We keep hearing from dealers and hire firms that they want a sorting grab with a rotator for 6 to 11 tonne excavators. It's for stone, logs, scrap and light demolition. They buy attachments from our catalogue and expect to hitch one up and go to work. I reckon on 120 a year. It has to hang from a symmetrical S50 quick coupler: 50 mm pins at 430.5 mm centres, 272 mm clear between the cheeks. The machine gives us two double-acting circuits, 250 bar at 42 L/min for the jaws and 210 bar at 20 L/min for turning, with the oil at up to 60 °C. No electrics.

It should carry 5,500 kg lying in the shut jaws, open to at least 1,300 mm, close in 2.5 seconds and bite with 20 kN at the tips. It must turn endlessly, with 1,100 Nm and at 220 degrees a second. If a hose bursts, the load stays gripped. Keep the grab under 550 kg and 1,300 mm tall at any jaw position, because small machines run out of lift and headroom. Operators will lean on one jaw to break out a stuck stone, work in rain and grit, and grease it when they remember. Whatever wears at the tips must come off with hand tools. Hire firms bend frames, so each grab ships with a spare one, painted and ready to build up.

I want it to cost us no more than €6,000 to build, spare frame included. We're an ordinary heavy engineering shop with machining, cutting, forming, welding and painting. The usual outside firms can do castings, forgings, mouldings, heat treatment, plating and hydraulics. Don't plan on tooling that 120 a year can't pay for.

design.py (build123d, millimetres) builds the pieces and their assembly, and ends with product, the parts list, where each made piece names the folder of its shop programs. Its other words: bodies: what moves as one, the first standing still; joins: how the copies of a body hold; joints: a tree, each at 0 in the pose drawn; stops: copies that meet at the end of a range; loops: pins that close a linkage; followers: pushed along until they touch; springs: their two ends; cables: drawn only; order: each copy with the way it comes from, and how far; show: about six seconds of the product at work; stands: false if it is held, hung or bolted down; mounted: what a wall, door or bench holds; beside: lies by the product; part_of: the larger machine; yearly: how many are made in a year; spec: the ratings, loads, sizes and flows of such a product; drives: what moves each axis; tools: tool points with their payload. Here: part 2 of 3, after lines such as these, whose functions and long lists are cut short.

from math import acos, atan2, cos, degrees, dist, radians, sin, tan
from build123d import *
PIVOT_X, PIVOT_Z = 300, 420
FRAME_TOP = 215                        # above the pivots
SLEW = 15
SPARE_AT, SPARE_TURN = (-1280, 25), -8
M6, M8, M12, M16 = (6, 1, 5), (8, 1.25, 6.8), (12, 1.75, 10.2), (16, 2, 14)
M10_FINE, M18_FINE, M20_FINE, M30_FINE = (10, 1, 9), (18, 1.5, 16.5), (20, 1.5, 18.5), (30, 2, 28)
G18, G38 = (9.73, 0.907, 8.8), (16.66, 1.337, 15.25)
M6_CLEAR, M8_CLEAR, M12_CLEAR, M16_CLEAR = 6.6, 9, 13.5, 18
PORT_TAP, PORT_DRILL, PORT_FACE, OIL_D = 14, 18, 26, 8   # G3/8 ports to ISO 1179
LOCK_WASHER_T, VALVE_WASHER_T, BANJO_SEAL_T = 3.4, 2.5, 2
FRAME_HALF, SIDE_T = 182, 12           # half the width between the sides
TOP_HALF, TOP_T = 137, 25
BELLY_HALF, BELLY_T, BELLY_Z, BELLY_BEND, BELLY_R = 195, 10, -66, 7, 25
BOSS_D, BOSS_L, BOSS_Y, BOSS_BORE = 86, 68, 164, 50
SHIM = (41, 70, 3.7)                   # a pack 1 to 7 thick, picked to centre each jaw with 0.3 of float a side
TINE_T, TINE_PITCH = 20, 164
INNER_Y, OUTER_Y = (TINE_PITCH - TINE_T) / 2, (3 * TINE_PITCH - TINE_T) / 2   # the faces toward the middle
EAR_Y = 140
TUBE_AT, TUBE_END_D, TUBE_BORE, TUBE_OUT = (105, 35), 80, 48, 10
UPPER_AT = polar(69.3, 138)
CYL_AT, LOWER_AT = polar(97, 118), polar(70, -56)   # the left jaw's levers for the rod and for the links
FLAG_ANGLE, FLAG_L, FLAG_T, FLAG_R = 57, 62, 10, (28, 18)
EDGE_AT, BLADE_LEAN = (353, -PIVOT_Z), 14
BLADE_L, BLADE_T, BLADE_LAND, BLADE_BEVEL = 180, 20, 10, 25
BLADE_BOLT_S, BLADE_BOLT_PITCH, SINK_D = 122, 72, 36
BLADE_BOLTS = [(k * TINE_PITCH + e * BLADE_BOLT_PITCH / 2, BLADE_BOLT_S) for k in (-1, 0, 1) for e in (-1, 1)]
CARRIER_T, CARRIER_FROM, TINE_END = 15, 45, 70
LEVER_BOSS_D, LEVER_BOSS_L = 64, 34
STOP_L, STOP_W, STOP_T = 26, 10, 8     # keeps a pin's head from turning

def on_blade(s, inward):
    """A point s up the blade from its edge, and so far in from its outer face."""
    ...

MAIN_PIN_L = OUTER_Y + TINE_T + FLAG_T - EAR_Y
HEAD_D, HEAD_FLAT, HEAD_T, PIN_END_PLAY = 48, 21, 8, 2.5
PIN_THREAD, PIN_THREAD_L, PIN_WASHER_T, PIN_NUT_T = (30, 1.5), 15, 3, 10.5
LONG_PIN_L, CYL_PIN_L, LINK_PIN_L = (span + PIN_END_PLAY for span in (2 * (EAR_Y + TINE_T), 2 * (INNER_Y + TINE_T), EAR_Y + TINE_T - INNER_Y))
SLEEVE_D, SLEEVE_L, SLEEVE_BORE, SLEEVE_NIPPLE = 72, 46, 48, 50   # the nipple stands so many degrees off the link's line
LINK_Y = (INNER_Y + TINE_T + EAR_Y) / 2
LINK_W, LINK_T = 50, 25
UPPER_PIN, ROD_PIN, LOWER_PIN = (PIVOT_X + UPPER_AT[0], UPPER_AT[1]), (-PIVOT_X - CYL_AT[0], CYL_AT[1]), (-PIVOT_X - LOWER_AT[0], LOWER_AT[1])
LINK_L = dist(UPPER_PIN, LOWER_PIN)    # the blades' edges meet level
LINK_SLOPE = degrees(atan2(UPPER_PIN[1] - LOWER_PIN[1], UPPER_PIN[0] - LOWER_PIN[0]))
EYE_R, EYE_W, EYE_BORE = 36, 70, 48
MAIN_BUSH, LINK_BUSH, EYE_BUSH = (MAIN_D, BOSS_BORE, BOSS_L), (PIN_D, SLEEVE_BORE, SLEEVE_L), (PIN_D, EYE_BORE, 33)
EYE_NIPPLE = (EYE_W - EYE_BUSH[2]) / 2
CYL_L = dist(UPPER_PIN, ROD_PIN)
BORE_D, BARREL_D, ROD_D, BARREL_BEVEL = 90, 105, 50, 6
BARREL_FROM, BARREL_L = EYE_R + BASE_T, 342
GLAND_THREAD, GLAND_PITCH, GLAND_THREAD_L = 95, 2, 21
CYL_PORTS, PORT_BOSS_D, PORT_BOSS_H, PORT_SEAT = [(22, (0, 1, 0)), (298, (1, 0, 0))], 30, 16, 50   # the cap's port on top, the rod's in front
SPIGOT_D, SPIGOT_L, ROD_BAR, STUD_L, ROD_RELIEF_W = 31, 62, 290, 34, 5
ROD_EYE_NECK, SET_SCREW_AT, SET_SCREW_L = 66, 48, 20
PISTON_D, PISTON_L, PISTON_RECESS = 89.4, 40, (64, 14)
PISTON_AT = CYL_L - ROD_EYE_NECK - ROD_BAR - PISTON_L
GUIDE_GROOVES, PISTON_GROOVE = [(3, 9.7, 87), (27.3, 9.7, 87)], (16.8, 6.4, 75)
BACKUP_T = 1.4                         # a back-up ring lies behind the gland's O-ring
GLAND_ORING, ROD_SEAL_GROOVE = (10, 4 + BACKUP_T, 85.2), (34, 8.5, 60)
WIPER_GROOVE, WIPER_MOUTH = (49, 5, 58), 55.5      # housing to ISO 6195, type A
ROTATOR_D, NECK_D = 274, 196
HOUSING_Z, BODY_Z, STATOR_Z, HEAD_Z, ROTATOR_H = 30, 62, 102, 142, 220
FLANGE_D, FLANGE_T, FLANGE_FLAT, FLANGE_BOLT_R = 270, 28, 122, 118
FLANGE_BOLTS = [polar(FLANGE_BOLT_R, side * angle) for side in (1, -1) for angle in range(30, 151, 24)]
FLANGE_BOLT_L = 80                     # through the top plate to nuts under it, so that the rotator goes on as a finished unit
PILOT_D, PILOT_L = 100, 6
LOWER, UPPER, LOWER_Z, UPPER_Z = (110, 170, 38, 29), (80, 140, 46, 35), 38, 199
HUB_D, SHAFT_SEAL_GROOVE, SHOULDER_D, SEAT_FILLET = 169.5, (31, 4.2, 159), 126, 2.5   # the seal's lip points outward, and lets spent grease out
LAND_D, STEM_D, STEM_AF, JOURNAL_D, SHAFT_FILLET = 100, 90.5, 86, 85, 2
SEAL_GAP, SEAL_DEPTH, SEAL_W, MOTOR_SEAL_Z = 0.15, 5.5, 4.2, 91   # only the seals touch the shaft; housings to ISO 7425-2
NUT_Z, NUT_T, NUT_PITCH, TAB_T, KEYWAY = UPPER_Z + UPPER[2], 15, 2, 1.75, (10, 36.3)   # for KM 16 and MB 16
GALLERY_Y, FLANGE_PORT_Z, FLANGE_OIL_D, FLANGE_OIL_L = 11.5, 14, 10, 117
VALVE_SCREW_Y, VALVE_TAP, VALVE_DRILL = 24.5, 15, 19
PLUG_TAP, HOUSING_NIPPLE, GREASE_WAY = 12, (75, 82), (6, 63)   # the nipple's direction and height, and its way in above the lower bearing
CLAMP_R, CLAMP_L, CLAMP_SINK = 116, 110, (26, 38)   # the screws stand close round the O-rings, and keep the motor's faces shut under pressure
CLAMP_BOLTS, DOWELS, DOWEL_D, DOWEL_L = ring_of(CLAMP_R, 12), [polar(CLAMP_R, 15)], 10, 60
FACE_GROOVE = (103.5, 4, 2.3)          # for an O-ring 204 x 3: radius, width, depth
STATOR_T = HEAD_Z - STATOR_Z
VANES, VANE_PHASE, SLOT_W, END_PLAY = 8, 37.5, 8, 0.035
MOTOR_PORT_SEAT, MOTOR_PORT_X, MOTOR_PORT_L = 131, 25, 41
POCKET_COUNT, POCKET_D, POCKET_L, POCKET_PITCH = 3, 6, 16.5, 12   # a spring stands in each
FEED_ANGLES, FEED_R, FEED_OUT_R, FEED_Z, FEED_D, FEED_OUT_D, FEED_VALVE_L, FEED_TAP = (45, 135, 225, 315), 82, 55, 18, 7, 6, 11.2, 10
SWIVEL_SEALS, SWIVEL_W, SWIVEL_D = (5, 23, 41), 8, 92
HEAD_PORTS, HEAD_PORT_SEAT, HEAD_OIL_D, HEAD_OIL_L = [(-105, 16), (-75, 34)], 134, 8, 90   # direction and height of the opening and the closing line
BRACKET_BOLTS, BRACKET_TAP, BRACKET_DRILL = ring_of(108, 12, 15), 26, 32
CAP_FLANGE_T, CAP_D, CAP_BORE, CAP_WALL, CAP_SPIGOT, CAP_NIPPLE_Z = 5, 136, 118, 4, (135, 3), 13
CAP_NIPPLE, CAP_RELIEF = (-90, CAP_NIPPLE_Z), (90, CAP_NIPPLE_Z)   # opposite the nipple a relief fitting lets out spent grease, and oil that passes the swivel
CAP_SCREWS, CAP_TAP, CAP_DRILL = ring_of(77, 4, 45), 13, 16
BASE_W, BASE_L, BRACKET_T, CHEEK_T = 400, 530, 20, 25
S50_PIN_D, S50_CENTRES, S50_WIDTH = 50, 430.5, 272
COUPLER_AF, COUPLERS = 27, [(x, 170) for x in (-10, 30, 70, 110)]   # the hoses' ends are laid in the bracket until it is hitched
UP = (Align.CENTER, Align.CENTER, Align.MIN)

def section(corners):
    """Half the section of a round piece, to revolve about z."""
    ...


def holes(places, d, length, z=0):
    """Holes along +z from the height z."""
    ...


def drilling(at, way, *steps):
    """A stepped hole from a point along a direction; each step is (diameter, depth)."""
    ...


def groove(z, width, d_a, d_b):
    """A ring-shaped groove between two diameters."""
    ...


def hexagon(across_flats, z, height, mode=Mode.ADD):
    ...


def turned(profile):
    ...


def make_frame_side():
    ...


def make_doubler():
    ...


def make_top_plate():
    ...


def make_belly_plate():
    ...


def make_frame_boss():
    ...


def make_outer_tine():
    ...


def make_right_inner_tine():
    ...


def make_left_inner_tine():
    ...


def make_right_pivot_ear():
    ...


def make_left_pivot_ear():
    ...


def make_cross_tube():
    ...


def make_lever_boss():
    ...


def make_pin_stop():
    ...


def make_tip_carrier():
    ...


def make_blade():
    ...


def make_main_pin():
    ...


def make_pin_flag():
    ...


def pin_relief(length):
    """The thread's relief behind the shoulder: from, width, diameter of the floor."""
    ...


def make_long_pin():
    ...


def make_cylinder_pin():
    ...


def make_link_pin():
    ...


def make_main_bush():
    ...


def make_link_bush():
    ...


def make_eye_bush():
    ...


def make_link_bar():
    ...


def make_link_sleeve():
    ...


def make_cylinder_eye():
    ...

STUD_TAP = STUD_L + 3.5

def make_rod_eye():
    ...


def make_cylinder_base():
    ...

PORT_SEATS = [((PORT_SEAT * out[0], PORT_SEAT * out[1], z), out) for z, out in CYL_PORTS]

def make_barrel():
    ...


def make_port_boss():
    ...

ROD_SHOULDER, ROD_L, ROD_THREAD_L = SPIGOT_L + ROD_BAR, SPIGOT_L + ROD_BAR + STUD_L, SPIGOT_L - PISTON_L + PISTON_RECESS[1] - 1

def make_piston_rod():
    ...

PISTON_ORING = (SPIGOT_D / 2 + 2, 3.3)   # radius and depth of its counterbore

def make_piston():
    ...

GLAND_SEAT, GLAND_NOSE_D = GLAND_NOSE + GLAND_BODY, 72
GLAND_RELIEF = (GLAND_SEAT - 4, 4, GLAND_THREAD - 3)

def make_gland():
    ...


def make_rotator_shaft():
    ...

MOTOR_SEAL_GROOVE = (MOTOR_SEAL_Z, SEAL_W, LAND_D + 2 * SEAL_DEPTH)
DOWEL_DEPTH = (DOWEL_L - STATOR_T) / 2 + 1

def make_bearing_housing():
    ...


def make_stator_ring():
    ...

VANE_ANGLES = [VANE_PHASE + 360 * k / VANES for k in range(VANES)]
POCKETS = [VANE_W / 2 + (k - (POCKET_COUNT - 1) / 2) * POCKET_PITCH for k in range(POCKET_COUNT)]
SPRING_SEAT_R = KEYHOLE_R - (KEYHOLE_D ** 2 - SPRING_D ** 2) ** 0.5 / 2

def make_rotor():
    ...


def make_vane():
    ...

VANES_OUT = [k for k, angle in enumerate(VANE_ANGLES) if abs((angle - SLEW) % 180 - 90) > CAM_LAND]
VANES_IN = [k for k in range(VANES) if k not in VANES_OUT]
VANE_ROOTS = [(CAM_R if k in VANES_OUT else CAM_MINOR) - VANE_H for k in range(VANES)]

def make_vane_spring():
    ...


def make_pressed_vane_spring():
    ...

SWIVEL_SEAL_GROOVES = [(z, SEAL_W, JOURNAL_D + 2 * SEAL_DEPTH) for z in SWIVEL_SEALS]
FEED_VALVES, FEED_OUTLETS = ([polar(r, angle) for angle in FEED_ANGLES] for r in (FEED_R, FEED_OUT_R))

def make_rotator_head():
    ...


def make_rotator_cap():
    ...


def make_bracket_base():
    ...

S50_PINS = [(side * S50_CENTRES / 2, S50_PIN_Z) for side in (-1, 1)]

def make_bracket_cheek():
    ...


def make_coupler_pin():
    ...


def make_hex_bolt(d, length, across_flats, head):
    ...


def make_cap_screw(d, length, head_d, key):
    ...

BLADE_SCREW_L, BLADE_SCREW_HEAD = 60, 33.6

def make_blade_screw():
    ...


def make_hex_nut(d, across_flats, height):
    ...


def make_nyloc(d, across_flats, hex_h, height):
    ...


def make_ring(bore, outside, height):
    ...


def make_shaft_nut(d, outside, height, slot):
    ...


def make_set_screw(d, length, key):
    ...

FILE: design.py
def make_tab_washer():
    """Its inner tab lies in the shaft's keyway, and one outer tab is bent up into a slot of the nut."""
    with BuildPart() as washer:
        with BuildSketch():
            Circle(47.5)
            with Locations(*[Rot(0, 0, angle) * Pos(51.5, 0) for angle in range(20, 360, 20)]):
                Rectangle(9, 7)
            Circle(UPPER[0] / 2 + 0.1, mode=Mode.SUBTRACT)
            with Locations((KEYWAY[1] + 0.2, 0)):
                Rectangle(14.5, KEYWAY[0] - 0.3, align=(Align.MIN, Align.CENTER))
        extrude(amount=TAB_T)
        with Locations((KEYWAY[1] + 14.7, 0, 0)):
            Box(TAB_T, 7, 8, align=(Align.MAX, Align.CENTER, Align.MIN))
    return washer.part


def make_o_ring(bore, cord):
    with BuildPart() as ring:
        Torus((bore + cord) / 2, cord / 2)
    return ring.part


def make_lip_seal(bore, outside, height, squeeze=0.3):
    """A seal whose inner and outer lips stand into the faces that they wipe."""
    a, b = bore / 2, outside / 2
    return turned([(a + 0.3, 0), (a - squeeze, 0.3 * height), (a + 0.3, height), (b - 0.3, height), (b + squeeze, 0.3 * height), (b - 0.3, 0),
                   (0.3 * a + 0.7 * b, 0), ((a + b) / 2, 0.4 * height), (0.7 * a + 0.3 * b, 0)])


def make_wiper():
    """Its foot lies in the groove, and its lip stands out of the gland."""
    a, mouth, b = ROD_D / 2, WIPER_MOUTH / 2 - 0.2, WIPER_GROOVE[2] / 2
    return turned([(a + 0.6, 0), (b + 0.45, 0), (b + 0.45, 4.8), (mouth, 4.8), (a + 1, 8), (a - 0.3, 8), (a + 0.6, 4.8)])


def raceway(size, z):
    """The radius of a cup's raceway, so far from the cone's back."""
    bore, outside, width, cup = size
    return 0.4 * outside + 0.1 * bore - (z - width + cup) * tan(radians(16))


def make_bearing_cone(size):
    bore, outside, width, cup = size
    rib, first, last = 0.24 * bore + 0.26 * outside, width - cup + 1, width - 1.5
    return turned([(bore / 2, 0, 2.5), (rib, 0), (rib, first - 4), (raceway(size, first) - 0.04, first), (raceway(size, last) - 0.04, last),
                   (bore / 2 + 7, last), (bore / 2 + 7, width), (bore / 2, width, 0.5)])


def make_bearing_cup(size):
    _, outside, width, cup = size
    return turned([(raceway(size, width - cup), width - cup), (outside / 2, width - cup, 0.5), (outside / 2, width, 2), (raceway(size, width), width)])


def make_dowel():
    return turned([(0, 0), (DOWEL_D / 2, 0, 1), (DOWEL_D / 2, DOWEL_L, 1), (0, DOWEL_L)])


def make_plug(d, length, key):
    with BuildPart() as plug:
        revolve(section([(0, -length), (d / 2, -length, 0.8), (d / 2, 0), (0, 0)]), Axis.Z)
        hexagon(key, -length / 2, length, Mode.SUBTRACT)
    return plug.part


def make_nipple():
    with BuildPart() as nipple:
        revolve(section([(0, -5.5), (5, -5.5, 0.5), (5, 0), (3, 0), (3, 5), (2.2, 6), (2.2, 7), (3.25, 8.2), (3.25, 9.5), (2, 11), (0, 11)]), Axis.Z)
        hexagon(11, 0, 3.5)
    return nipple.part


def make_grease_relief():
    with BuildPart() as fitting:
        revolve(section([(0, -5.5), (5, -5.5, 0.5), (5, 0), (4, 0), (4, 7, 1), (0, 7)]), Axis.Z)
        hexagon(11, 0, 5)
    return fitting.part


STUB_L, HOSE_D, FERRULE_D, STRAIGHT_REACH = 12, 17, 22, 46
ADAPTER_H, ADAPTER_THREAD_L, NUT_GRIP = 22, 12, 9   # 24 degree cone, size 12S to ISO 8434-1
ELBOW_Z, ELBOW_R, ELBOW_REACH, PILOT_PIPE_D, PILOT_REACH = 26, 16, 54, 6, 30


def make_port_adapter():
    neck = ADAPTER_H - ADAPTER_THREAD_L
    with BuildPart() as adapter:
        revolve(section([(0, -STUB_L), (G38[0] / 2, -STUB_L, 1), (G38[0] / 2, 0), (9, 0), (9, neck), (M20_FINE[0] / 2, neck), (M20_FINE[0] / 2, ADAPTER_H, 1), (0, ADAPTER_H)]), Axis.Z)
        hexagon(22, 0, 8)
        holes([(0, 0)], OIL_D, STUB_L + ADAPTER_H, -STUB_L)
    return adapter.part


def swivel_nut():
    """It turns freely on its hose end; the adapter's cone ends at z = 0."""
    hexagon(24, -NUT_GRIP, NUT_GRIP + 6)
    holes([(0, 0)], M20_FINE[0], NUT_GRIP, -NUT_GRIP)


def ferrule(plane, start, end):
    with Locations(plane.offset(start)):
        Cylinder(7, end - start, align=UP)
    with Locations(plane.offset(end - 32)):
        Cylinder(FERRULE_D / 2, 32, align=UP)


def make_hose_fitting():
    with BuildPart() as fitting:
        swivel_nut()
        ferrule(Plane.XY, 6, STRAIGHT_REACH)
        holes([(0, 0)], OIL_D, STRAIGHT_REACH)
    return fitting.part


def make_hose_elbow():
    knee, bend = ELBOW_Z - ELBOW_R, Axis((ELBOW_R, 0, ELBOW_Z - ELBOW_R), (0, 1, 0))
    with BuildPart() as elbow:
        swivel_nut()
        with Locations((0, 0, 6)):
            Cylinder(7, knee - 6, align=UP)
        with BuildSketch(Plane.XY.offset(knee)):
            Circle(7)
            Circle(OIL_D / 2, mode=Mode.SUBTRACT)
        revolve(axis=bend, revolution_arc=90)
        ferrule(Plane((0, 0, ELBOW_Z), z_dir=(1, 0, 0)), ELBOW_R, ELBOW_REACH)
        holes([(0, 0)], OIL_D, knee)
        drilling((ELBOW_R, 0, ELBOW_Z), (1, 0, 0), (OIL_D, ELBOW_REACH))
    return elbow.part


def pipe_union(plane, length):
    """The stub and nut for a 6 mm pipe."""
    with Locations(plane):
        Cylinder(5, length, align=UP)
    with BuildSketch(plane.offset(length - 15)) as plan:
        RegularPolygon(8.5, 6, major_radius=False)
    extrude(plan.sketch, 15)


def make_hose_tee():
    with BuildPart() as tee:
        swivel_nut()
        with Locations((0, 0, 6)):
            Cylinder(9, ELBOW_Z + 4, align=UP)
        ferrule(Plane((0, 0, ELBOW_Z), z_dir=(1, 0, 0)), 0, ELBOW_REACH)
        pipe_union(Plane((0, 0, ELBOW_Z), z_dir=(0, 1, 0)), PILOT_REACH)
        holes([(0, 0)], OIL_D + 1, ELBOW_Z + 5)
        drilling((0, 0, ELBOW_Z), (1, 0, 0), (OIL_D, ELBOW_REACH))
        drilling((0, 0, ELBOW_Z), (0, 1, 0), (3, PILOT_REACH))
    return tee.part


def make_quick_coupler():
    with BuildPart() as coupler:
        revolve(section([(0, -38), (9.85, -38, 1), (9.85, -28), (8.5, -27), (8.5, -24), (9.85, -23), (9.85, -14), (11, -14, 1), (11, 0), (8, 0), (8, 16),
                         (FERRULE_D / 2, 16, 1), (FERRULE_D / 2, STRAIGHT_REACH, 1), (0, STRAIGHT_REACH)]), Axis.Z)
        hexagon(COUPLER_AF, 0, 11)
    return coupler.part


VALVE_DEPTH, BANJO_PORT = 45, 28       # the two valves that sit on banjo bolts
BANJO_GRIP = VALVE_DEPTH + 2 * BANJO_SEAL_T
RELIEF_HALF, RELIEF_PORTS = 52, (0, -32)


def cartridge(plane, across_flats=22):
    with BuildSketch(plane) as plan:
        RegularPolygon(across_flats / 2, 6, major_radius=False)
    extrude(plan.sketch, 16)
    with Locations(plane.offset(16)):
        Cylinder(7, 14, align=UP)


def make_relief_valve():
    """Its two feet lie on y = 0; the hoses come in from the left."""
    with BuildPart() as valve:
        with Locations((0, -9, 17)):
            Box(2 * RELIEF_HALF, VALVE_DEPTH - 9, 34 - RELIEF_PORTS[1], align=(Align.CENTER, Align.MAX, Align.MAX))
        chamfer(valve.edges().filter_by(Axis.X), 2)
        for side, z in zip((-1, 1), RELIEF_PORTS):
            cartridge(Plane((RELIEF_HALF, -BANJO_PORT, z), z_dir=(1, 0, 0)))
            with Locations(Plane((side * MOTOR_PORT_X, 0, 0), z_dir=(0, -1, 0))):
                Cylinder(12, 9, align=UP)
            drilling((side * MOTOR_PORT_X, 0, 0), (0, -1, 0), (17, VALVE_DEPTH))
            drilling((-RELIEF_HALF, -BANJO_PORT, z), (1, 0, 0), (G38[0], PORT_TAP), (OIL_D + 1, RELIEF_HALF + side * MOTOR_PORT_X + 5))
        drilling((MOTOR_PORT_X, -BANJO_PORT, 0), (0, 0, -1), (OIL_D, -RELIEF_PORTS[1]))
    return valve.part


HOLDING_L, HOLDING_HALF, HOLDING_INLET, HOLDING_PILOT = 56, 20, 17, (36, 26)


def make_holding_valve():
    """Its foot lies on z = 0 round the banjo bolt; the hose comes in along x, the pilot pipe from the side."""
    with BuildPart() as valve:
        with Locations((-HOLDING_HALF, 0, 0)):
            Box(HOLDING_HALF + HOLDING_L, 2 * HOLDING_HALF, VALVE_DEPTH, align=(Align.MIN, Align.CENTER, Align.MIN))
        chamfer(valve.edges().filter_by(Axis.X), 2)
        cartridge(Plane((HOLDING_PILOT[0] - 8, -HOLDING_HALF, HOLDING_INLET), z_dir=(0, -1, 0)), 24)
        pipe_union(Plane((HOLDING_PILOT[0], HOLDING_HALF, HOLDING_PILOT[1]), z_dir=(0, 1, 0)), PILOT_REACH - 10)
        holes([(0, 0)], 17, VALVE_DEPTH)
        drilling((HOLDING_L, 0, HOLDING_INLET), (-1, 0, 0), (G38[0], PORT_TAP), (OIL_D + 1, HOLDING_L - 16))
        drilling((22, 0, HOLDING_INLET), (0, 0, 1), (OIL_D, BANJO_PORT - HOLDING_INLET))
        drilling((0, 0, BANJO_PORT), (1, 0, 0), (OIL_D + 1, 27))
    return valve.part


def make_banjo_bolt():
    length = BANJO_GRIP + STUB_L
    with BuildPart() as bolt:
        revolve(section([(0, -length), (G38[0] / 2, -length, 1), (G38[0] / 2, 0), (0, 0)]), Axis.Z)
        hexagon(22, 0, 8)
        port = BANJO_PORT - VALVE_DEPTH - BANJO_SEAL_T
        groove(port - 5, 10, 14, 18)
        holes([(0, 0)], OIL_D + 1, length + port + 5, -length)
        drilling((0, -10, port), (0, 1, 0), (OIL_D - 1, 20))
    return bolt.part


SHOCK_L, SHOCK_W, SHOCK_H, SHOCK_PORT_Z = 88, 68, 57, 28


def make_shock_valve():
    """Its foot lies on x = 0, with the oil ways at z = 0."""
    with BuildPart() as valve:
        with Locations((0, 0, -12)):
            Box(SHOCK_L, SHOCK_W, SHOCK_H, align=(Align.MIN, Align.CENTER, Align.MIN))
        chamfer(valve.edges().filter_by(Axis.X), 2)
        with BuildSketch(Plane((50, -SHOCK_W / 2, 24), z_dir=(0, -1, 0))):
            RegularPolygon(13.5, 6, major_radius=False)
        extrude(amount=10)
        for side in (-1, 1):
            drilling((0, side * VALVE_SCREW_Y, 0), (1, 0, 0), (M8_CLEAR, SHOCK_L))
        drilling((0, GALLERY_Y, 0), (1, 0, 0), (15, 1.5), (OIL_D, 30))
        drilling((0, -GALLERY_Y, 0), (1, 0, 0), (15, 1.5), (OIL_D + 2, 55))
        drilling((50, -GALLERY_Y, 0), (0, 0, 1), (OIL_D + 1, SHOCK_PORT_Z))
        drilling((SHOCK_L, -GALLERY_Y, SHOCK_PORT_Z), (-1, 0, 0), (G38[0], PORT_TAP), (OIL_D + 2, SHOCK_L - 45))
    return valve.part


# ================================================================ places
FRAME = Pos(0, 0, PIVOT_Z)
SPARE = Pos(*SPARE_AT, FRAME_TOP) * Rot(0, 0, SPARE_TURN) * Rot(180, 0, 0)
HALF_TURN = Rot(0, 0, 180)
RIGHT, LEFT = FRAME * Pos(PIVOT_X, 0, 0), FRAME * HALF_TURN * Pos(PIVOT_X, 0, 0)
JAWS, FRAMES, SIDES = (RIGHT, LEFT), (FRAME, SPARE), (-1, 1)
SHAFT = FRAME * Pos(0, 0, FRAME_TOP)
CASE = SHAFT * Rot(0, 0, SLEW)
BRACKET = CASE * Pos(0, 0, ROTATOR_H + BRACKET_T)
BLADE = Plane((on_blade(0, BLADE_T)[0], 0, on_blade(0, BLADE_T)[1]), x_dir=(0, 1, 0), z_dir=(cos(radians(BLADE_LEAN)), 0, -sin(radians(BLADE_LEAN)))).location
CYLINDER = FRAME * Plane((UPPER_PIN[0], 0, UPPER_PIN[1]), x_dir=(0, -1, 0), z_dir=(ROD_PIN[0] - UPPER_PIN[0], 0, ROD_PIN[1] - UPPER_PIN[1])).location
BASE_EYE, ROD_EYE = CYLINDER * Rot(0, 90, 0), CYLINDER * Pos(0, 0, CYL_L) * Rot(0, -90, 0)
BARREL = CYLINDER * Pos(0, 0, BARREL_FROM)
GLAND = BARREL * Pos(0, 0, BARREL_L - GLAND_SEAT)
PISTON = CYLINDER * Pos(0, 0, PISTON_AT)
ROD = PISTON * Pos(0, 0, PISTON_L - SPIGOT_L)
LINKS = [FRAME * Pos((UPPER_PIN[0] + LOWER_PIN[0]) / 2, side * LINK_Y, (UPPER_PIN[1] + LOWER_PIN[1]) / 2) * Rot(90, 0, 0) * Rot(0, 0, LINK_SLOPE) for side in SIDES]
LINK_EYES = [link * Rot(0, 0, turn) * Pos(-LINK_L / 2, 0, -SLEEVE_L / 2) * Rot(0, 0, 90 + SLEEVE_NIPPLE) for link in LINKS for turn in (180, 0)]
RELIEF = CASE * Pos(0, -MOTOR_PORT_SEAT - BANJO_SEAL_T, STATOR_Z + STATOR_T / 2)
SHOCK = SHAFT * Pos(FLANGE_FLAT, 0, FLANGE_PORT_Z)
HEAD, CAP = CASE * Pos(0, 0, HEAD_Z), CASE * Pos(0, 0, NUT_Z)
UPPER_BEARING = Pos(0, 0, NUT_Z) * Rot(180, 0, 0)


def upright(side, y, t):
    """An upright plate t thick whose face toward the middle lies y from it."""
    return Location((0, y + t if side > 0 else -y, 0), (90, 0, 0))


def outward(at, side, y, turn=0):
    """On a pin's axis, y from the middle, with z pointing out to that side."""
    return Location((at[0], side * y, at[1]), (-90 * side, 0, 0)) * Rot(0, 0, -side * turn)


def facing(at, way, toward=None):
    return Plane(at, x_dir=toward, z_dir=way).location


def on_rim(r, angle, z):
    """On a rim, with z pointing outward."""
    return Rot(0, 0, angle) * facing((r, 0, z), (1, 0, 0), (0, -1, 0))


BOSSES = [frame * turn * outward((PIVOT_X, 0), side, BOSS_Y) for frame in FRAMES for turn in (Rot(0, 0, 0), HALF_TURN) for side in SIDES]
FLAGS = [jaw * outward((0, 0), side, OUTER_Y + TINE_T, FLAG_ANGLE) for jaw in JAWS for side in SIDES]
LONG_PIN = RIGHT * outward(UPPER_AT, -1, EAR_Y + TINE_T, degrees(atan2(UPPER_AT[1], UPPER_AT[0])))
CYL_PIN = LEFT * outward(CYL_AT, 1, INNER_Y + TINE_T, -15)
LINK_PINS = [LEFT * outward(LOWER_AT, -side, -INNER_Y, 165) for side in SIDES]
HEADED_PINS = [(LONG_PIN, LONG_PIN_L), (CYL_PIN, CYL_PIN_L), *[(at, LINK_PIN_L) for at in LINK_PINS]]
PIN_ENDS = [at * Pos(0, 0, -length) * Rot(180, 0, 0) for at, length in HEADED_PINS]
# the seats of the flange's bolts on the flange, and of their nuts under the top plate
FLANGE_SEATS = [SHAFT * Pos(x, y, FLANGE_T) for x, y in FLANGE_BOLTS]
NUT_SEATS = [SHAFT * Pos(x, y, -TOP_T) * Rot(180, 0, 0) for x, y in FLANGE_BOLTS]
BLADE_SCREWS = [jaw * BLADE * Pos(x, y, 0) for jaw in JAWS for x, y in BLADE_BOLTS]
ROTOR = SHAFT * Pos(0, 0, STATOR_Z + END_PLAY / 2)
VANE_PLACES = [ROTOR * Rot(0, 0, angle) * Pos(root, 0, 0) for angle, root in zip(VANE_ANGLES, VANE_ROOTS)]
SPRING_PLACES = [[ROTOR * Rot(0, 0, angle) * facing((SPRING_SEAT_R, 0, z), (1, 0, 0)) for z in POCKETS] for angle in VANE_ANGLES]
FEED_PLUGS = [HEAD * on_rim(ROTATOR_D / 2, angle, FEED_Z) for angle in FEED_ANGLES]
NIPPLES = ([flag * Pos(0, 0, FLAG_T) for flag in FLAGS] + [eye * facing((0, SLEEVE_D / 2, SLEEVE_L / 2), (0, 1, 0), (1, 0, 0)) for eye in LINK_EYES]
           + [eye * facing((0, EYE_R, z), (0, 1, 0)) for eye in (BASE_EYE, ROD_EYE) for z in (-EYE_NIPPLE, EYE_NIPPLE)]
           + [CASE * on_rim(ROTATOR_D / 2, *HOUSING_NIPPLE), CAP * on_rim(CAP_D / 2, *CAP_NIPPLE)])
GREASE_RELIEF = CAP * on_rim(CAP_D / 2, *CAP_RELIEF)
PORT_BOSSES = [BARREL * facing(seat, out, (0, 0, 1)) for seat, out in PORT_SEATS]
HOLDING = PORT_BOSSES[0] * Pos(0, 0, PORT_BOSS_H + BANJO_SEAL_T)
BANJOS = [*[RELIEF * facing((side * MOTOR_PORT_X, 0, 0), (0, -1, 0), (1, 0, 0)) for side in SIDES], HOLDING]
# the head's two ports, the relief valve's two, the shock valve's, the flange's, the holding valve's and the rod end's
ADAPTERS = [*[HEAD * on_rim(HEAD_PORT_SEAT, angle, z) for angle, z in HEAD_PORTS],
            *[RELIEF * facing((-RELIEF_HALF, -BANJO_PORT, z), (-1, 0, 0), (0, 1, 0)) for z in RELIEF_PORTS],
            SHOCK * facing((SHOCK_L, -GALLERY_Y, SHOCK_PORT_Z), (1, 0, 0), (0, 1, 0)), SHAFT * facing((-FLANGE_FLAT, GALLERY_Y, FLANGE_PORT_Z), (-1, 0, 0), (0, 1, 0)),
            HOLDING * facing((HOLDING_L, 0, HOLDING_INLET), (1, 0, 0), (0, 1, 0)), PORT_BOSSES[1] * Pos(0, 0, PORT_BOSS_H)]
HEAD_HOSE_DIP = 8
CONES = [at * Pos(0, 0, ADAPTER_H) for at in ADAPTERS]
ELBOWS, FITTINGS, TEE = [at * Rot(0, 0, HEAD_HOSE_DIP) for at in CONES[:2]], CONES[2:7], CONES[7] * Rot(0, 0, 194)
COUPLER_PLACES = [BRACKET * Pos(x, y, COUPLER_AF / 2) * Rot(-90, 0, 0) for x, y in COUPLERS]

if __name__ == "__main__":
    frame_side, doubler, top_plate, belly_plate, frame_boss = make_frame_side(), make_doubler(), make_top_plate(), make_belly_plate(), make_frame_boss()
    right_tine, left_tine, right_ear, left_ear = make_right_inner_tine(), make_left_inner_tine(), make_right_pivot_ear(), make_left_pivot_ear()
    outer_tine, cross_tube, lever_boss = make_outer_tine(), make_cross_tube(), make_lever_boss()
    pin_stop, tip_carrier, blade, main_pin, pin_flag = make_pin_stop(), make_tip_carrier(), make_blade(), make_main_pin(), make_pin_flag()
    link_pin, main_bush, link_bush, eye_bush = make_link_pin(), make_main_bush(), make_link_bush(), make_eye_bush()
    link_bar, link_sleeve, port_boss, vane = make_link_bar(), make_link_sleeve(), make_port_boss(), make_vane()
    spring, pressed_spring, cheek, coupler_pin = make_vane_spring(), make_pressed_vane_spring(), make_bracket_cheek(), make_coupler_pin()
    flange_bolt, bracket_bolt, flag_bolt = make_hex_bolt(16, FLANGE_BOLT_L, 24, 10), make_hex_bolt(16, 45, 24, 10), make_hex_bolt(12, 30, 18, 7.5)
    clamp_screw, valve_screw, cap_screw = make_cap_screw(16, CLAMP_L, 24, 14), make_cap_screw(8, 100, 13, 6), make_cap_screw(6, 16, 10, 5)
    blade_screw, nut_16, washer_16, banjo_seal = make_blade_screw(), make_nyloc(16, 24, 14.8, 19.1), make_ring(17, 30, 3), make_ring(17.3, 23.8, BANJO_SEAL_T)
    lock_16, lock_12, lock_8 = make_ring(17, 30.7, LOCK_WASHER_T), make_ring(13, 25.4, LOCK_WASHER_T), make_ring(8.7, 13.5, VALVE_WASHER_T)
    feed_valve, feed_plug, gallery_plug = make_ring(FEED_OUT_D, G38[0], FEED_VALVE_L), make_plug(G18[0], 8, 5), make_plug(M18_FINE[0], 10, 8)
    shim, pin_washer, pin_nut = make_ring(*SHIM), make_ring(30.2, 45, PIN_WASHER_T), make_shaft_nut(PIN_THREAD[0], 44, PIN_NUT_T, 5)
    nipple, banjo_bolt, adapter, flange_nut = make_nipple(), make_banjo_bolt(), make_port_adapter(), make_hex_nut(16, 24, 14.8)
    face_ring, valve_ring, swivel_seal = make_o_ring(204, 3), make_o_ring(11, 2), make_lip_seal(JOURNAL_D, SWIVEL_SEAL_GROOVES[0][2], 3.6, 0.45)
    guide_ring, elbow, fitting, coupler = make_ring(GUIDE_GROOVES[0][2], BORE_D - 0.04, 9.5), make_hose_elbow(), make_hose_fitting(), make_quick_coupler()

    assembly = Compound(children=[
        *[frame * upright(side, FRAME_HALF, SIDE_T) * frame_side for frame in FRAMES for side in SIDES],  # Frame side
        *[frame * turn * upright(side, FRAME_HALF + SIDE_T, SIDE_T) * doubler for frame in FRAMES for turn in (Rot(0, 0, 0), HALF_TURN) for side in SIDES],  # Doubler
        *[frame * Pos(0, 0, FRAME_TOP - TOP_T) * top_plate for frame in FRAMES],  # Top plate
        *[frame * Pos(0, 0, BELLY_Z) * Rot(180, BELLY_BEND / 2, 0) * belly_plate for frame in FRAMES],  # Belly plate
        *[at * frame_boss for at in BOSSES],  # Frame boss
        *[at * main_bush for at in BOSSES],  # Main bush
        *[at * Pos(0, 0, BOSS_L) * shim for at in BOSSES[:4]],  # Shim
        *[jaw * upright(side, OUTER_Y, TINE_T) * outer_tine for jaw in JAWS for side in SIDES],  # Outer tine
        *[RIGHT * upright(side, INNER_Y, TINE_T) * right_tine for side in SIDES],  # Right inner tine
        *[LEFT * upright(side, INNER_Y, TINE_T) * left_tine for side in SIDES],  # Left inner tine
        *[RIGHT * upright(side, EAR_Y, TINE_T) * right_ear for side in SIDES],  # Right pivot ear
        *[LEFT * upright(side, EAR_Y, TINE_T) * left_ear for side in SIDES],  # Left pivot ear

        *[jaw * outward(TUBE_AT, 1, 0) * cross_tube for jaw in JAWS],  # Cross tube
        *[jaw * outward(at, side, INNER_Y - LEVER_BOSS_L) * lever_boss for jaw, at in zip(JAWS, (UPPER_AT, CYL_AT)) for side in SIDES],  # Lever boss
        *[at * Pos(HEAD_FLAT + 0.5 + STOP_W / 2, 0, 0) * pin_stop for at, _ in HEADED_PINS],  # Pin stop
        *[jaw * BLADE * Pos(0, 0, -CARRIER_T) * tip_carrier for jaw in JAWS],  # Tip carrier
        *[jaw * BLADE * blade for jaw in JAWS],  # Blade
        *[at * Pos(0, 0, BLADE_T - (SINK_D - BLADE_SCREW_HEAD) / 2) * blade_screw for at in BLADE_SCREWS],  # Blade screw
        *[at * Rot(180, 0, 0) * Pos(0, 0, CARRIER_T) * washer_16 for at in BLADE_SCREWS],  # Blade washer
        *[at * Rot(180, 0, 0) * Pos(0, 0, CARRIER_T + 3) * nut_16 for at in BLADE_SCREWS],  # Blade nut
        *[at * Pos(0, 0, FLAG_T - MAIN_PIN_L) * main_pin for at in FLAGS],  # Main pin
        *[at * pin_flag for at in FLAGS],  # Pin flag
        *[at * Pos(FLAG_L, 0, FLAG_T) * lock_12 for at in FLAGS],  # Flag washer
        *[at * Pos(FLAG_L, 0, FLAG_T + LOCK_WASHER_T) * flag_bolt for at in FLAGS],  # Flag bolt
        LONG_PIN * make_long_pin(),  # Long pin-1
        CYL_PIN * make_cylinder_pin(),  # Cylinder pin-1
        *[at * link_pin for at in LINK_PINS],  # Link pin
        *[at * pin_washer for at in PIN_ENDS],  # Pin washer
        *[at * Pos(0, 0, PIN_WASHER_T) * pin_nut for at in PIN_ENDS],  # Pin nut
        *[at * Pos(0, 0, -LINK_T / 2) * link_bar for at in LINKS],  # Link bar
        *[at * link_sleeve for at in LINK_EYES],  # Link sleeve
        *[at * link_bush for at in LINK_EYES],  # Link bush
        *[at * nipple for at in NIPPLES],  # Grease nipple
        BASE_EYE * make_cylinder_eye(),  # Cylinder eye-1
        ROD_EYE * make_rod_eye(),  # Rod eye-1
        ROD_EYE * facing((-SET_SCREW_AT, M30_FINE[0] / 2 + SET_SCREW_L, 0), (0, 1, 0)) * make_set_screw(M8[0], SET_SCREW_L, 4),  # Set screw-1
        *[at * Pos(0, 0, side * EYE_NIPPLE - EYE_BUSH[2] / 2) * eye_bush for at in (BASE_EYE, ROD_EYE) for side in SIDES],  # Eye bush
        CYLINDER * Pos(0, 0, EYE_R) * make_cylinder_base(),  # Cylinder base-1
        BARREL * make_barrel(),  # Barrel-1
        *[at * port_boss for at in PORT_BOSSES],  # Port boss
        GLAND * make_gland(),  # Gland-1
        GLAND * Pos(0, 0, GLAND_ORING[0] + (GLAND_ORING[1] - BACKUP_T) / 2) * make_o_ring(84.5, 3),  # Gland O-ring-1
        GLAND * Pos(0, 0, GLAND_ORING[0] + GLAND_ORING[1] - BACKUP_T) * make_ring(GLAND_ORING[2], BORE_D, BACKUP_T),  # Back-up ring-1
        GLAND * Pos(0, 0, ROD_SEAL_GROOVE[0] + 0.25) * make_lip_seal(ROD_D, ROD_SEAL_GROOVE[2], 8, 0.45),  # Rod seal-1
        GLAND * Pos(0, 0, WIPER_GROOVE[0] + 0.1) * make_wiper(),  # Wiper-1
        ROD * make_piston_rod(),  # Piston rod-1
        PISTON * make_piston(),  # Piston-1
        PISTON * Pos(0, 0, PISTON_GROOVE[0] + 0.2) * make_lip_seal(PISTON_GROOVE[2], BORE_D, 6, 0.65),  # Piston seal-1
        *[PISTON * Pos(0, 0, z + 0.1) * guide_ring for z, _, _ in GUIDE_GROOVES],  # Guide ring
        PISTON * Pos(0, 0, PISTON_L - PISTON_ORING[1] / 2 - 0.2) * make_o_ring(30.5, 2.5),  # Piston O-ring-1
        PISTON * Pos(0, 0, PISTON_RECESS[1]) * Rot(180, 0, 0) * make_nyloc(M30_FINE[0], 46, 24.3, 32.6),  # Piston nut-1
        SHAFT * make_rotator_shaft(),  # Rotator shaft-1
        *[SHAFT * facing((0, side * GALLERY_Y, -PILOT_L), (0, 0, -1)) * gallery_plug for side in SIDES],  # Gallery plug
        SHAFT * Pos(0, 0, LOWER_Z) * make_bearing_cone(LOWER),  # Lower cone-1
        CASE * Pos(0, 0, LOWER_Z) * make_bearing_cup(LOWER),  # Lower cup-1
        SHAFT * UPPER_BEARING * make_bearing_cone(UPPER),  # Upper cone-1
        CASE * UPPER_BEARING * make_bearing_cup(UPPER),  # Upper cup-1
        SHAFT * Pos(0, 0, NUT_Z) * make_tab_washer(),  # Tab washer-1
        SHAFT * Pos(0, 0, NUT_Z + TAB_T) * make_shaft_nut(UPPER[0], 105, NUT_T, 8),  # Shaft nut-1
        SHAFT * Pos(0, 0, SHAFT_SEAL_GROOVE[0] + 0.3) * make_lip_seal(SHAFT_SEAL_GROOVE[2], LOWER[1], 3.6, 0.45),  # Shaft seal-1
        CASE * make_bearing_housing(),  # Bearing housing-1
        CASE * Pos(0, 0, MOTOR_SEAL_Z + 3.9) * Rot(180, 0, 0) * make_lip_seal(LAND_D, MOTOR_SEAL_GROOVE[2], 3.6, 0.45),  # Motor seal-1
        CASE * Pos(0, 0, STATOR_Z) * make_stator_ring(),  # Stator ring-1
        HEAD * make_rotator_head(),  # Rotator head-1
        *[HEAD * Pos(x, y, 0.5) * feed_valve for x, y in FEED_VALVES],  # Feed valve
        *[at * feed_plug for at in FEED_PLUGS],  # Feed plug
        *[CASE * Pos(0, 0, z) * face_ring for z in (STATOR_Z - FACE_GROOVE[2] / 2, HEAD_Z + FACE_GROOVE[2] / 2)],  # Face O-ring
        *[HEAD * Pos(0, 0, z + 0.3) * swivel_seal for z in SWIVEL_SEALS],  # Swivel seal
        CASE * Pos(*DOWELS[0], STATOR_Z - DOWEL_DEPTH + 0.5) * make_dowel(),  # Dowel-1
        *[CASE * Pos(x, y, ROTATOR_H - CLAMP_SINK[1]) * clamp_screw for x, y in CLAMP_BOLTS],  # Clamp screw
        CAP * make_rotator_cap(),  # Rotator cap-1
        GREASE_RELIEF * make_grease_relief(),  # Grease relief-1
        *[CAP * Pos(x, y, CAP_FLANGE_T) * cap_screw for x, y in CAP_SCREWS],  # Cap screw
        ROTOR * make_rotor(),  # Rotor-1
        *[at * vane for at in VANE_PLACES],  # Vane
        *[at * spring for k in VANES_OUT for at in SPRING_PLACES[k]],  # Vane spring
        *[at * pressed_spring for k in VANES_IN for at in SPRING_PLACES[k]],  # Pressed vane spring
        *[at * lock_16 for at in FLANGE_SEATS + NUT_SEATS],  # Flange washer
        *[at * Pos(0, 0, LOCK_WASHER_T) * flange_bolt for at in FLANGE_SEATS],  # Flange bolt
        *[at * Pos(0, 0, LOCK_WASHER_T) * flange_nut for at in NUT_SEATS],  # Flange nut
        RELIEF * make_relief_valve(),  # Relief valve-1
        HOLDING * make_holding_valve(),  # Holding valve-1
        *[at * Pos(0, 0, z) * banjo_seal for at in BANJOS for z in (-BANJO_SEAL_T, VALVE_DEPTH)],  # Banjo seal
        *[at * Pos(0, 0, VALVE_DEPTH + BANJO_SEAL_T) * banjo_bolt for at in BANJOS],  # Banjo bolt
        SHOCK * make_shock_valve(),  # Shock valve-1
        *[SHOCK * facing((0.75, side * GALLERY_Y, 0), (1, 0, 0)) * valve_ring for side in SIDES],  # Valve O-ring
        *[SHOCK * facing((SHOCK_L, side * VALVE_SCREW_Y, 0), (1, 0, 0)) * lock_8 for side in SIDES],  # Valve washer
        *[SHOCK * facing((SHOCK_L + VALVE_WASHER_T, side * VALVE_SCREW_Y, 0), (1, 0, 0)) * valve_screw for side in SIDES],  # Valve screw
        *[at * adapter for at in ADAPTERS],  # Port adapter
        *[at * elbow for at in ELBOWS],  # Hose elbow
        *[at * fitting for at in FITTINGS],  # Hose fitting
        TEE * make_hose_tee(),  # Hose tee-1
        BRACKET * Pos(0, 0, -BRACKET_T) * make_bracket_base(),  # Bracket base-1
        *[BRACKET * Rot(0, 0, 90) * upright(side, S50_WIDTH / 2, CHEEK_T) * cheek for side in SIDES],  # Bracket cheek
        *[BRACKET * facing((0, y, z), (1, 0, 0)) * coupler_pin for y, z in S50_PINS],  # Coupler pin
        *[at * coupler for at in COUPLER_PLACES],  # Quick coupler
        *[BRACKET * Pos(x, y, 0) * lock_16 for x, y in BRACKET_BOLTS],  # Bracket washer
        *[BRACKET * Pos(x, y, LOCK_WASHER_T) * bracket_bolt for x, y in BRACKET_BOLTS],  # Bracket bolt
    ])


# ================================================================ product
def copies(piece, *numbers):
    return [f"{piece}-{n}" for n in numbers]


def run(piece, first, last):
    return copies(piece, *range(first, last + 1))


def point(place, at=(0, 0, 0)):
    return [round(v, 3) for v in (place * Pos(*at)).position]


def way(place, direction=(0, 0, 1)):
    return [round(v, 5) for v in (place * Pos(*direction)).position - place.position]


def thread(male, size, start, end):
    return {"male": male, "d": size[0], "pitch": size[1], "from": list(start), "to": list(end)}


def made(name, material, finish, **more):
    return {name: {"folder": name.lower().replace(" ", "_"), "material": material, "finish": finish, **more}}


def put(names, direction=None, travel=60, **more):
    step = {"put": [names] if isinstance(names, str) else names, **more}
    return {**step, "from": list(direction), "travel": travel} if direction else step


S355, WEAR, ALLOY, IRON, BRONZE = "structural steel S355", "wear steel 450 HB", "alloy steel 42CrMo4", "ductile iron", "phosphor bronze"
RED, BROWN, BLACK, GREY = "#c8161f paint", "#8a7158 paint", "#2b2b2b paint", "#45433f paint"
RUBBER = {"material": "rubber NBR", "finish": "black rubber"}
ZINC = {"material": "mild steel S235", "finish": "zinc steel"}
RACE = {"material": "bearing steel 100Cr6", "finish": "steel"}
VALVE = {"material": "mild steel S235", "finish": "#77746a paint"}
SWIVEL_NUT = [thread(False, M20_FINE, (0, 0, -NUT_GRIP), (0, 0, 0))]
PX, NX, PY, NY, PZ, NZ = (1, 0, 0), (-1, 0, 0), (0, 1, 0), (0, -1, 0), (0, 0, 1), (0, 0, -1)


def pin_thread(length):
    return [thread(True, PIN_THREAD, (0, 0, pin_relief(length)[0]), (0, 0, -length - PIN_THREAD_L))]


# Bolts are class 10.9 and their nuts class 10 (M16 at 280 Nm), cap screws 12.9 (M16 at 330 Nm). Gland, rod eye, cap screws, plugs and feed valves go in with threadlocker.
PIECES = {
    **made("Frame side", S355, RED), **made("Doubler", S355, RED), **made("Top plate", S355, RED), **made("Belly plate", S355, RED), **made("Frame boss", S355, RED),
    **made("Outer tine", WEAR, BROWN), **made("Right inner tine", WEAR, RED), **made("Left inner tine", WEAR, RED),
    **made("Right pivot ear", S355, RED), **made("Left pivot ear", S355, RED), **made("Cross tube", S355, BROWN), **made("Lever boss", S355, RED),
    **made("Pin stop", S355, RED), **made("Tip carrier", WEAR, BROWN), **made("Blade", WEAR, BROWN),
    **made("Main pin", ALLOY, "blackened steel"), **made("Pin flag", S355, BROWN), **made("Long pin", ALLOY, "blackened steel", threads=pin_thread(LONG_PIN_L)),
    **made("Cylinder pin", ALLOY, "blackened steel", threads=pin_thread(CYL_PIN_L)), **made("Link pin", ALLOY, "blackened steel", threads=pin_thread(LINK_PIN_L)),
    **made("Main bush", BRONZE, "bronze"), **made("Link bush", BRONZE, "bronze"), **made("Eye bush", BRONZE, "bronze"),
    **made("Link bar", WEAR, RED), **made("Link sleeve", S355, RED),
    **made("Cylinder eye", S355, BLACK), **made("Cylinder base", S355, BLACK), **made("Port boss", S355, BLACK),
    **made("Rod eye", S355, BLACK, threads=[thread(False, M30_FINE, (-ROD_EYE_NECK, 0, 0), (STUD_TAP - ROD_EYE_NECK, 0, 0))]),
    **made("Barrel", S355, BLACK, threads=[thread(False, (GLAND_THREAD, GLAND_PITCH), (0, 0, BARREL_L), (0, 0, BARREL_L - GLAND_THREAD_L))]),
    **made("Gland", "cast iron", "blackened steel", threads=[thread(True, (GLAND_THREAD, GLAND_PITCH), (0, 0, GLAND_SEAT - GLAND_THREAD_L), (0, 0, GLAND_RELIEF[0]))]),
    **made("Piston rod", ALLOY, "chrome", threads=[thread(True, M30_FINE, (0, 0, 0), (0, 0, ROD_THREAD_L)), thread(True, M30_FINE, (0, 0, ROD_L), (0, 0, ROD_SHOULDER + ROD_RELIEF_W))]),
    **made("Piston", "steel C45", "steel"),
    **made("Rotator shaft", ALLOY, GREY), **made("Bearing housing", IRON, GREY), **made("Stator ring", ALLOY, GREY), **made("Rotator head", IRON, GREY),
    **made("Rotator cap", S355, GREY), **made("Rotor", ALLOY, "steel"), **made("Vane", "tool steel O1", "steel"),
    **made("Vane spring", "spring steel", "steel"), **made("Pressed vane spring", "spring steel", "steel"),
    **made("Bracket base", S355, BLACK), **made("Bracket cheek", S355, BLACK), **made("Coupler pin", S355, "#7d7468 paint"),
    "Blade screw": {"bought": "countersunk socket screw ISO 10642 M16 x 60, class 10.9", **ZINC, "threads": [thread(True, M16, (0, 0, -9), (0, 0, -BLADE_SCREW_L))]},
    "Blade washer": {"bought": "ISO7089 M16"},
    "Blade nut": {"bought": "full-height nylon-insert lock nut ISO 7040 M16, class 10", **ZINC, "threads": [thread(False, M16, (0, 0, 0), (0, 0, 19.1))]},
    "Piston nut": {"bought": "full-height nylon-insert lock nut ISO 10512 M30 x 2, class 10", **ZINC, "threads": [thread(False, M30_FINE, (0, 0, 0), (0, 0, 32.6))]},
    "Flag washer": {"bought": "wedge-locking washer pair 13 x 25.4 x 3.4", **ZINC}, "Flag bolt": {"bought": "ISO4017 M12x30"},
    "Flange bolt": {"bought": "ISO4017 M16x80"}, "Flange nut": {"bought": "ISO4032 M16"},
    "Flange washer": {"bought": "wedge-locking washer pair 17 x 30.7 x 3.4", **ZINC},
    "Bracket bolt": {"bought": "ISO4017 M16x45"}, "Bracket washer": {"bought": "wedge-locking washer pair 17 x 30.7 x 3.4", **ZINC},
    "Valve washer": {"bought": "wedge-locking washer pair 8.7 x 13.5 x 2.5", **ZINC},
    "Clamp screw": {"bought": "ISO4762 M16x110"}, "Valve screw": {"bought": "ISO4762 M8x100"}, "Cap screw": {"bought": "ISO4762 M6x16"},
    "Set screw": {"bought": "ISO4026 M8x20"}, "Dowel": {"bought": "ISO2338 10x60"},
    "Shim": {"bought": "shim washer pack 41 x 70 x 3.7", **ZINC}, "Pin washer": {"bought": "support washer 30 x 45 x 3", **ZINC},
    "Pin nut": {"bought": "self-locking shaft nut GUK M30 x 1.5", **ZINC, "threads": [thread(False, PIN_THREAD, (0, 0, 0), (0, 0, PIN_NUT_T))]},
    "Shaft nut": {"bought": "shaft nut KM 16, M80 x 2", **ZINC, "threads": [thread(False, (UPPER[0], NUT_PITCH), (0, 0, 0), (0, 0, NUT_T))]},
    "Tab washer": {"bought": "tab washer MB 16", **ZINC},
    "Grease nipple": {"bought": "grease nipple DIN 71412 A M10 x 1", **ZINC, "threads": [thread(True, M10_FINE, (0, 0, 0), (0, 0, -5.5))]},
    "Grease relief": {"bought": "grease relief fitting M10 x 1, opens at 1 bar", **ZINC, "threads": [thread(True, M10_FINE, (0, 0, 0), (0, 0, -5.5))]},
    "Lower cone": {"bought": "tapered roller bearing 32022 X, 110 x 170 x 38", **RACE, "grams": 2100},
    "Lower cup": {"bought": "tapered roller bearing 32022 X, 110 x 170 x 38", **RACE, "grams": 950},
    "Upper cone": {"bought": "tapered roller bearing 33216, 80 x 140 x 46", **RACE, "grams": 1950},
    "Upper cup": {"bought": "tapered roller bearing 33216, 80 x 140 x 46", **RACE, "grams": 950},
    "Shaft seal": {"bought": "grease seal NBR 170 x 159 x 3.6", **RUBBER}, "Motor seal": {"bought": "rotary seal NBR 100 x 111 x 3.6, 300 bar", **RUBBER},
    "Swivel seal": {"bought": "rotary seal NBR 85 x 96 x 3.6, 300 bar", **RUBBER},
    "Rod seal": {"bought": "rod seal NBR 50 x 60 x 8, 400 bar", **RUBBER}, "Wiper": {"bought": "wiper seal NBR 50 x 58 x 5/8", **RUBBER},
    "Piston seal": {"bought": "piston seal NBR 90 x 75 x 6, 400 bar", **RUBBER},
    "Guide ring": {"bought": "split guide ring 90 x 87 x 9.5", "material": "acetal (POM)", "finish": "blue plastic", "flexible": True},
    "Back-up ring": {"bought": "split back-up ring 85.2 x 90 x 1.4", "material": "acetal (POM)", "finish": "white plastic", "flexible": True},
    "Face O-ring": {"bought": "ORING 204x3", **RUBBER}, "Gland O-ring": {"bought": "ORING 84.5x3", **RUBBER},
    "Piston O-ring": {"bought": "ORING 30.5x2.5", **RUBBER}, "Valve O-ring": {"bought": "ORING 11x2", **RUBBER},
    "Gallery plug": {"bought": "taper plug DIN 906 M18 x 1.5", **ZINC, "threads": [thread(True, M18_FINE, (0, 0, 0), (0, 0, -10))]},
    "Feed plug": {"bought": "taper plug DIN 906 R1/8", **ZINC, "threads": [thread(True, G18, (0, 0, 0), (0, 0, -8))]},
    "Feed valve": {"bought": "screw-in check valve G3/8 x 11.2, 50 L/min, 700 bar", **ZINC, "threads": [thread(True, G38, (0, 0, 0), (0, 0, FEED_VALVE_L))]},
    "Relief valve": {"bought": "crossover relief valve 210 bar 30 L/min with inlet restrictors, G3/8, motor mounted", **VALVE, "grams": 1700,
                     "threads": [thread(False, G38, (-RELIEF_HALF, -BANJO_PORT, z), (PORT_TAP - RELIEF_HALF, -BANJO_PORT, z)) for z in RELIEF_PORTS]},
    "Holding valve": {"bought": "pilot-operated check valve 350 bar 60 L/min with relief at 280 bar, balanced against back pressure, G3/8, cylinder mounted", **VALVE, "grams": 1000,
                      "threads": [thread(False, G38, (HOLDING_L, 0, HOLDING_INLET), (HOLDING_L - PORT_TAP, 0, HOLDING_INLET))]},
    "Shock valve": {"bought": "crossover relief valve 250 bar 60 L/min, G3/8, flange mounted", **VALVE, "grams": 2300,
                    "threads": [thread(False, G38, (SHOCK_L, -GALLERY_Y, SHOCK_PORT_Z), (SHOCK_L - PORT_TAP, -GALLERY_Y, SHOCK_PORT_Z))]},
    "Banjo bolt": {"bought": "banjo bolt G3/8 x 61", **ZINC, "threads": [thread(True, G38, (0, 0, 2 - BANJO_GRIP), (0, 0, -BANJO_GRIP - STUB_L))]},
    "Banjo seal": {"bought": "bonded steel washer G3/8, 17.3 x 23.8 x 2", **ZINC},
    "Port adapter": {"bought": "straight adapter G3/8 with port seal to 12S, 630 bar", **ZINC,
                     "threads": [thread(True, G38, (0, 0, 0), (0, 0, -STUB_L)), thread(True, M20_FINE, (0, 0, ADAPTER_H), (0, 0, ADAPTER_H - ADAPTER_THREAD_L))]},
    "Hose fitting": {"bought": "straight 3/8 inch hose end with swivel nut 12S, 400 bar", **ZINC, "threads": SWIVEL_NUT},
    "Hose elbow": {"bought": "90 degree 3/8 inch hose end with swivel nut 12S, 400 bar", **ZINC, "threads": SWIVEL_NUT},
    "Hose tee": {"bought": "tee with swivel nut 12S, 3/8 inch hose end and 6 mm pipe union, 400 bar", **ZINC, "threads": SWIVEL_NUT},
    "Quick coupler": {"bought": "flat-face coupler ISO 16028 size 10, male, with hose end", **ZINC},
}


def frame_copies(n):
    return (run("Frame side", 2 * n - 1, 2 * n) + copies("Top plate", n) + copies("Belly plate", n)
            + [name for piece in ("Doubler", "Frame boss", "Main bush") for name in run(piece, 4 * n - 3, 4 * n)])


HANDS = ("Right", "Left")


def jaw_copies(n):
    pairs = ("Outer tine", "Lever boss", "Main pin", "Pin flag", "Flag washer", "Flag bolt", "Grease nipple")
    pins, numbers = (["Long pin-1"], [1]) if n == 1 else (["Cylinder pin-1", *run("Link pin", 1, 2)], [2, 3, 4])
    return ([name for piece in pairs for name in run(piece, 2 * n - 1, 2 * n)] + [name for piece in ("inner tine", "pivot ear") for name in run(f"{HANDS[n - 1]} {piece}", 1, 2)]
            + [f"{piece}-{n}" for piece in ("Cross tube", "Tip carrier", "Blade")] + pins + [name for piece in ("Pin stop", "Pin washer", "Pin nut") for name in copies(piece, *numbers)]
            + [name for piece in ("Blade screw", "Blade washer", "Blade nut") for name in run(piece, 6 * n - 5, 6 * n)])


def link_copies(n):
    return copies("Link bar", n) + run("Link sleeve", 2 * n - 1, 2 * n) + run("Link bush", 2 * n - 1, 2 * n) + run("Grease nipple", 2 * n + 3, 2 * n + 4)


VANE_SPRINGS = {k: run(piece, POCKET_COUNT * i + 1, POCKET_COUNT * (i + 1)) for piece, group in (("Vane spring", VANES_OUT), ("Pressed vane spring", VANES_IN)) for i, k in enumerate(group)}
BOLT_COUNT = len(FLANGE_BOLTS)
BODIES = {
    "bracket": ["Bracket base-1"],
    "frame": (frame_copies(1) + ["Rotator shaft-1", "Shaft seal-1", "Lower cone-1", "Upper cone-1", "Tab washer-1", "Shaft nut-1", "Rotor-1", "Shock valve-1"]
              + [s for k in VANES_IN for s in VANE_SPRINGS[k]] + run("Shim", 1, 4) + run("Port adapter", 5, 6) + run("Hose fitting", 3, 4)
              + [name for piece in ("Gallery plug", "Valve O-ring", "Valve washer", "Valve screw") for name in run(piece, 1, 2)]
              + run("Flange bolt", 1, BOLT_COUNT) + run("Flange nut", 1, BOLT_COUNT) + run("Flange washer", 1, 2 * BOLT_COUNT)),
    "right jaw": jaw_copies(1), "left jaw": jaw_copies(2), "front link": link_copies(1), "rear link": link_copies(2),
    "barrel": (["Barrel-1", "Cylinder base-1", "Cylinder eye-1", "Gland-1", "Gland O-ring-1", "Back-up ring-1", "Rod seal-1", "Wiper-1", "Holding valve-1", "Banjo bolt-3"]
               + ["Hose fitting-5", "Hose tee-1"] + run("Port boss", 1, 2) + run("Eye bush", 1, 2) + run("Grease nipple", 9, 10) + run("Banjo seal", 5, 6) + run("Port adapter", 7, 8)),
    "rod": (["Piston rod-1", "Rod eye-1", "Set screw-1", "Piston-1", "Piston seal-1", "Piston O-ring-1", "Piston nut-1"]
            + run("Guide ring", 1, 2) + run("Eye bush", 3, 4) + run("Grease nipple", 11, 12)),
    **{f"vane {k + 1}": [f"Vane-{k + 1}"] + (VANE_SPRINGS[k] if k in VANES_OUT else []) for k in range(VANES)},
}


# Welds are MAG fillets, left out of the shapes: throat 8 at the top plate, bosses, tubes and links, 6 at the coupler pins and 5 elsewhere
# Filled bevels take their place on the barrel, and inside the frame's bosses, where the pins' nuts pass; a pin stop is welded on its far side.
# The wear steel is preheated, and tines and ears are welded on turned spacers.
# Pin holes are bored and the frame's bosses faced after welding, and the bushes go in after painting.
def frame_joins(n):
    sides, joins = run("Frame side", 2 * n - 1, 2 * n), []
    for k, side in zip(range(4 * n - 3, 4 * n + 1), sides + sides[::-1]):
        joins += [[f"Frame boss-{k}", side, "weld"], [f"Doubler-{k}", side, "weld"], [f"Doubler-{k}", f"Frame boss-{k}", "weld"], [f"Main bush-{k}", f"Frame boss-{k}", "press"]]
    return joins + [[f"{piece}-{n}", side, "weld"] for piece in ("Top plate", "Belly plate") for side in sides]


def jaw_joins(n):
    joins = []
    for side, k in enumerate((2 * n - 1, 2 * n), 1):
        outer, inner, ear = f"Outer tine-{k}", f"{HANDS[n - 1]} inner tine-{side}", f"{HANDS[n - 1]} pivot ear-{side}"
        joins += [[piece, f"Cross tube-{n}", "weld"] for piece in (outer, inner, ear)] + [[piece, f"Tip carrier-{n}", "weld"] for piece in (outer, inner)]
        joins += [[f"Lever boss-{k}", inner, "weld"], [f"Pin flag-{k}", f"Main pin-{k}", "weld"]]
    return joins


JOINS = [
    *frame_joins(1), *frame_joins(2), *jaw_joins(1), *jaw_joins(2),
    *[[f"Pin stop-{k}", on, "weld"] for k, on in enumerate(("Right pivot ear-1", *copies("Left inner tine", 2, 1, 2)), 1)],
    *[[f"Link sleeve-{k}", f"Link bar-{(k + 1) // 2}", "weld"] for k in range(1, 5)],
    *[[f"Link bush-{k}", f"Link sleeve-{k}", "press"] for k in range(1, 5)],
    *[[f"Eye bush-{k}", "Cylinder eye-1" if k < 3 else "Rod eye-1", "press"] for k in range(1, 5)],
    ["Cylinder base-1", "Barrel-1", "weld"], ["Cylinder eye-1", "Cylinder base-1", "weld"],
    *[[boss, "Barrel-1", "weld"] for boss in run("Port boss", 1, 2)],
    ["Lower cone-1", "Rotator shaft-1", "press"], ["Upper cone-1", "Rotator shaft-1", "press"],
    ["Lower cup-1", "Bearing housing-1", "press"], ["Upper cup-1", "Rotator head-1", "press"], ["Dowel-1", "Bearing housing-1", "press"],
    *[[cheek, other, "weld"] for cheek in run("Bracket cheek", 1, 2) for other in ("Bracket base-1", "Coupler pin-1", "Coupler pin-2")],
    *[[coupler, "Bracket base-1", "rests"] for coupler in run("Quick coupler", 1, 4)],
]


def frame_steps(n):
    place, first = FRAMES[n - 1], 4 * n - 3
    steps = [put(f"Top plate-{n}"), put(f"Frame side-{2 * n - 1}", way(place, NY)), put(f"Belly plate-{n}", way(place, PY)), put(f"Frame side-{2 * n}", way(place, PY))]
    for piece, travel in (("Frame boss", 100), ("Doubler", 60), ("Main bush", 100)):
        steps += [put(f"{piece}-{k}", way(BOSSES[k - 1]), travel) for k in range(first, first + 4)]
    return steps


def jaw_steps(n):
    jaw, hand, pair = JAWS[n - 1], HANDS[n - 1], list(zip((1, 2), (NY, PY)))
    steps = [put(f"Cross tube-{n}")] + [put(f"{hand} inner tine-{k}", way(jaw, side), 260) for k, side in pair]
    steps += [put(run("Lever boss", 2 * n - 1, 2 * n), PZ, 130)] + [put(f"{hand} pivot ear-{k}", way(jaw, side), 200) for k, side in pair]
    steps += [put(f"Pin stop-{k}", way(HEADED_PINS[k - 1][0]), 20) for k in ([1], [2, 3, 4])[n - 1]]
    steps += [put(f"Outer tine-{2 * n - 2 + k}", way(jaw, side)) for k, side in pair]
    return steps + [put(f"Tip carrier-{n}", way(jaw * BLADE))]


def blade_steps(n):
    out, into = way(JAWS[n - 1] * BLADE), way(JAWS[n - 1] * BLADE, NZ)
    return [put(f"Blade-{n}", out)] + [put(run(piece, 6 * n - 5, 6 * n), side, 70) for piece, side in (("Blade screw", out), ("Blade washer", into), ("Blade nut", into))]


def nipple_steps(*numbers):
    return [put(f"Grease nipple-{k}", way(NIPPLES[k - 1]), 20) for k in numbers]


def link_steps(n):
    eyes = (2 * n - 1, 2 * n)
    return [put(f"Link bar-{n}"), put(copies("Link sleeve", *eyes), PY), put(copies("Link bush", *eyes), PY), *nipple_steps(*(k + 4 for k in eyes))]


def pin_steps(pin, k):
    place, length = HEADED_PINS[k - 1]
    return [put(pin, way(place), length + PIN_THREAD_L + (8 if k > 2 else 170)), put(f"Pin washer-{k}", way(place, NZ), 22), put(f"Pin nut-{k}", way(place, NZ), 20)]
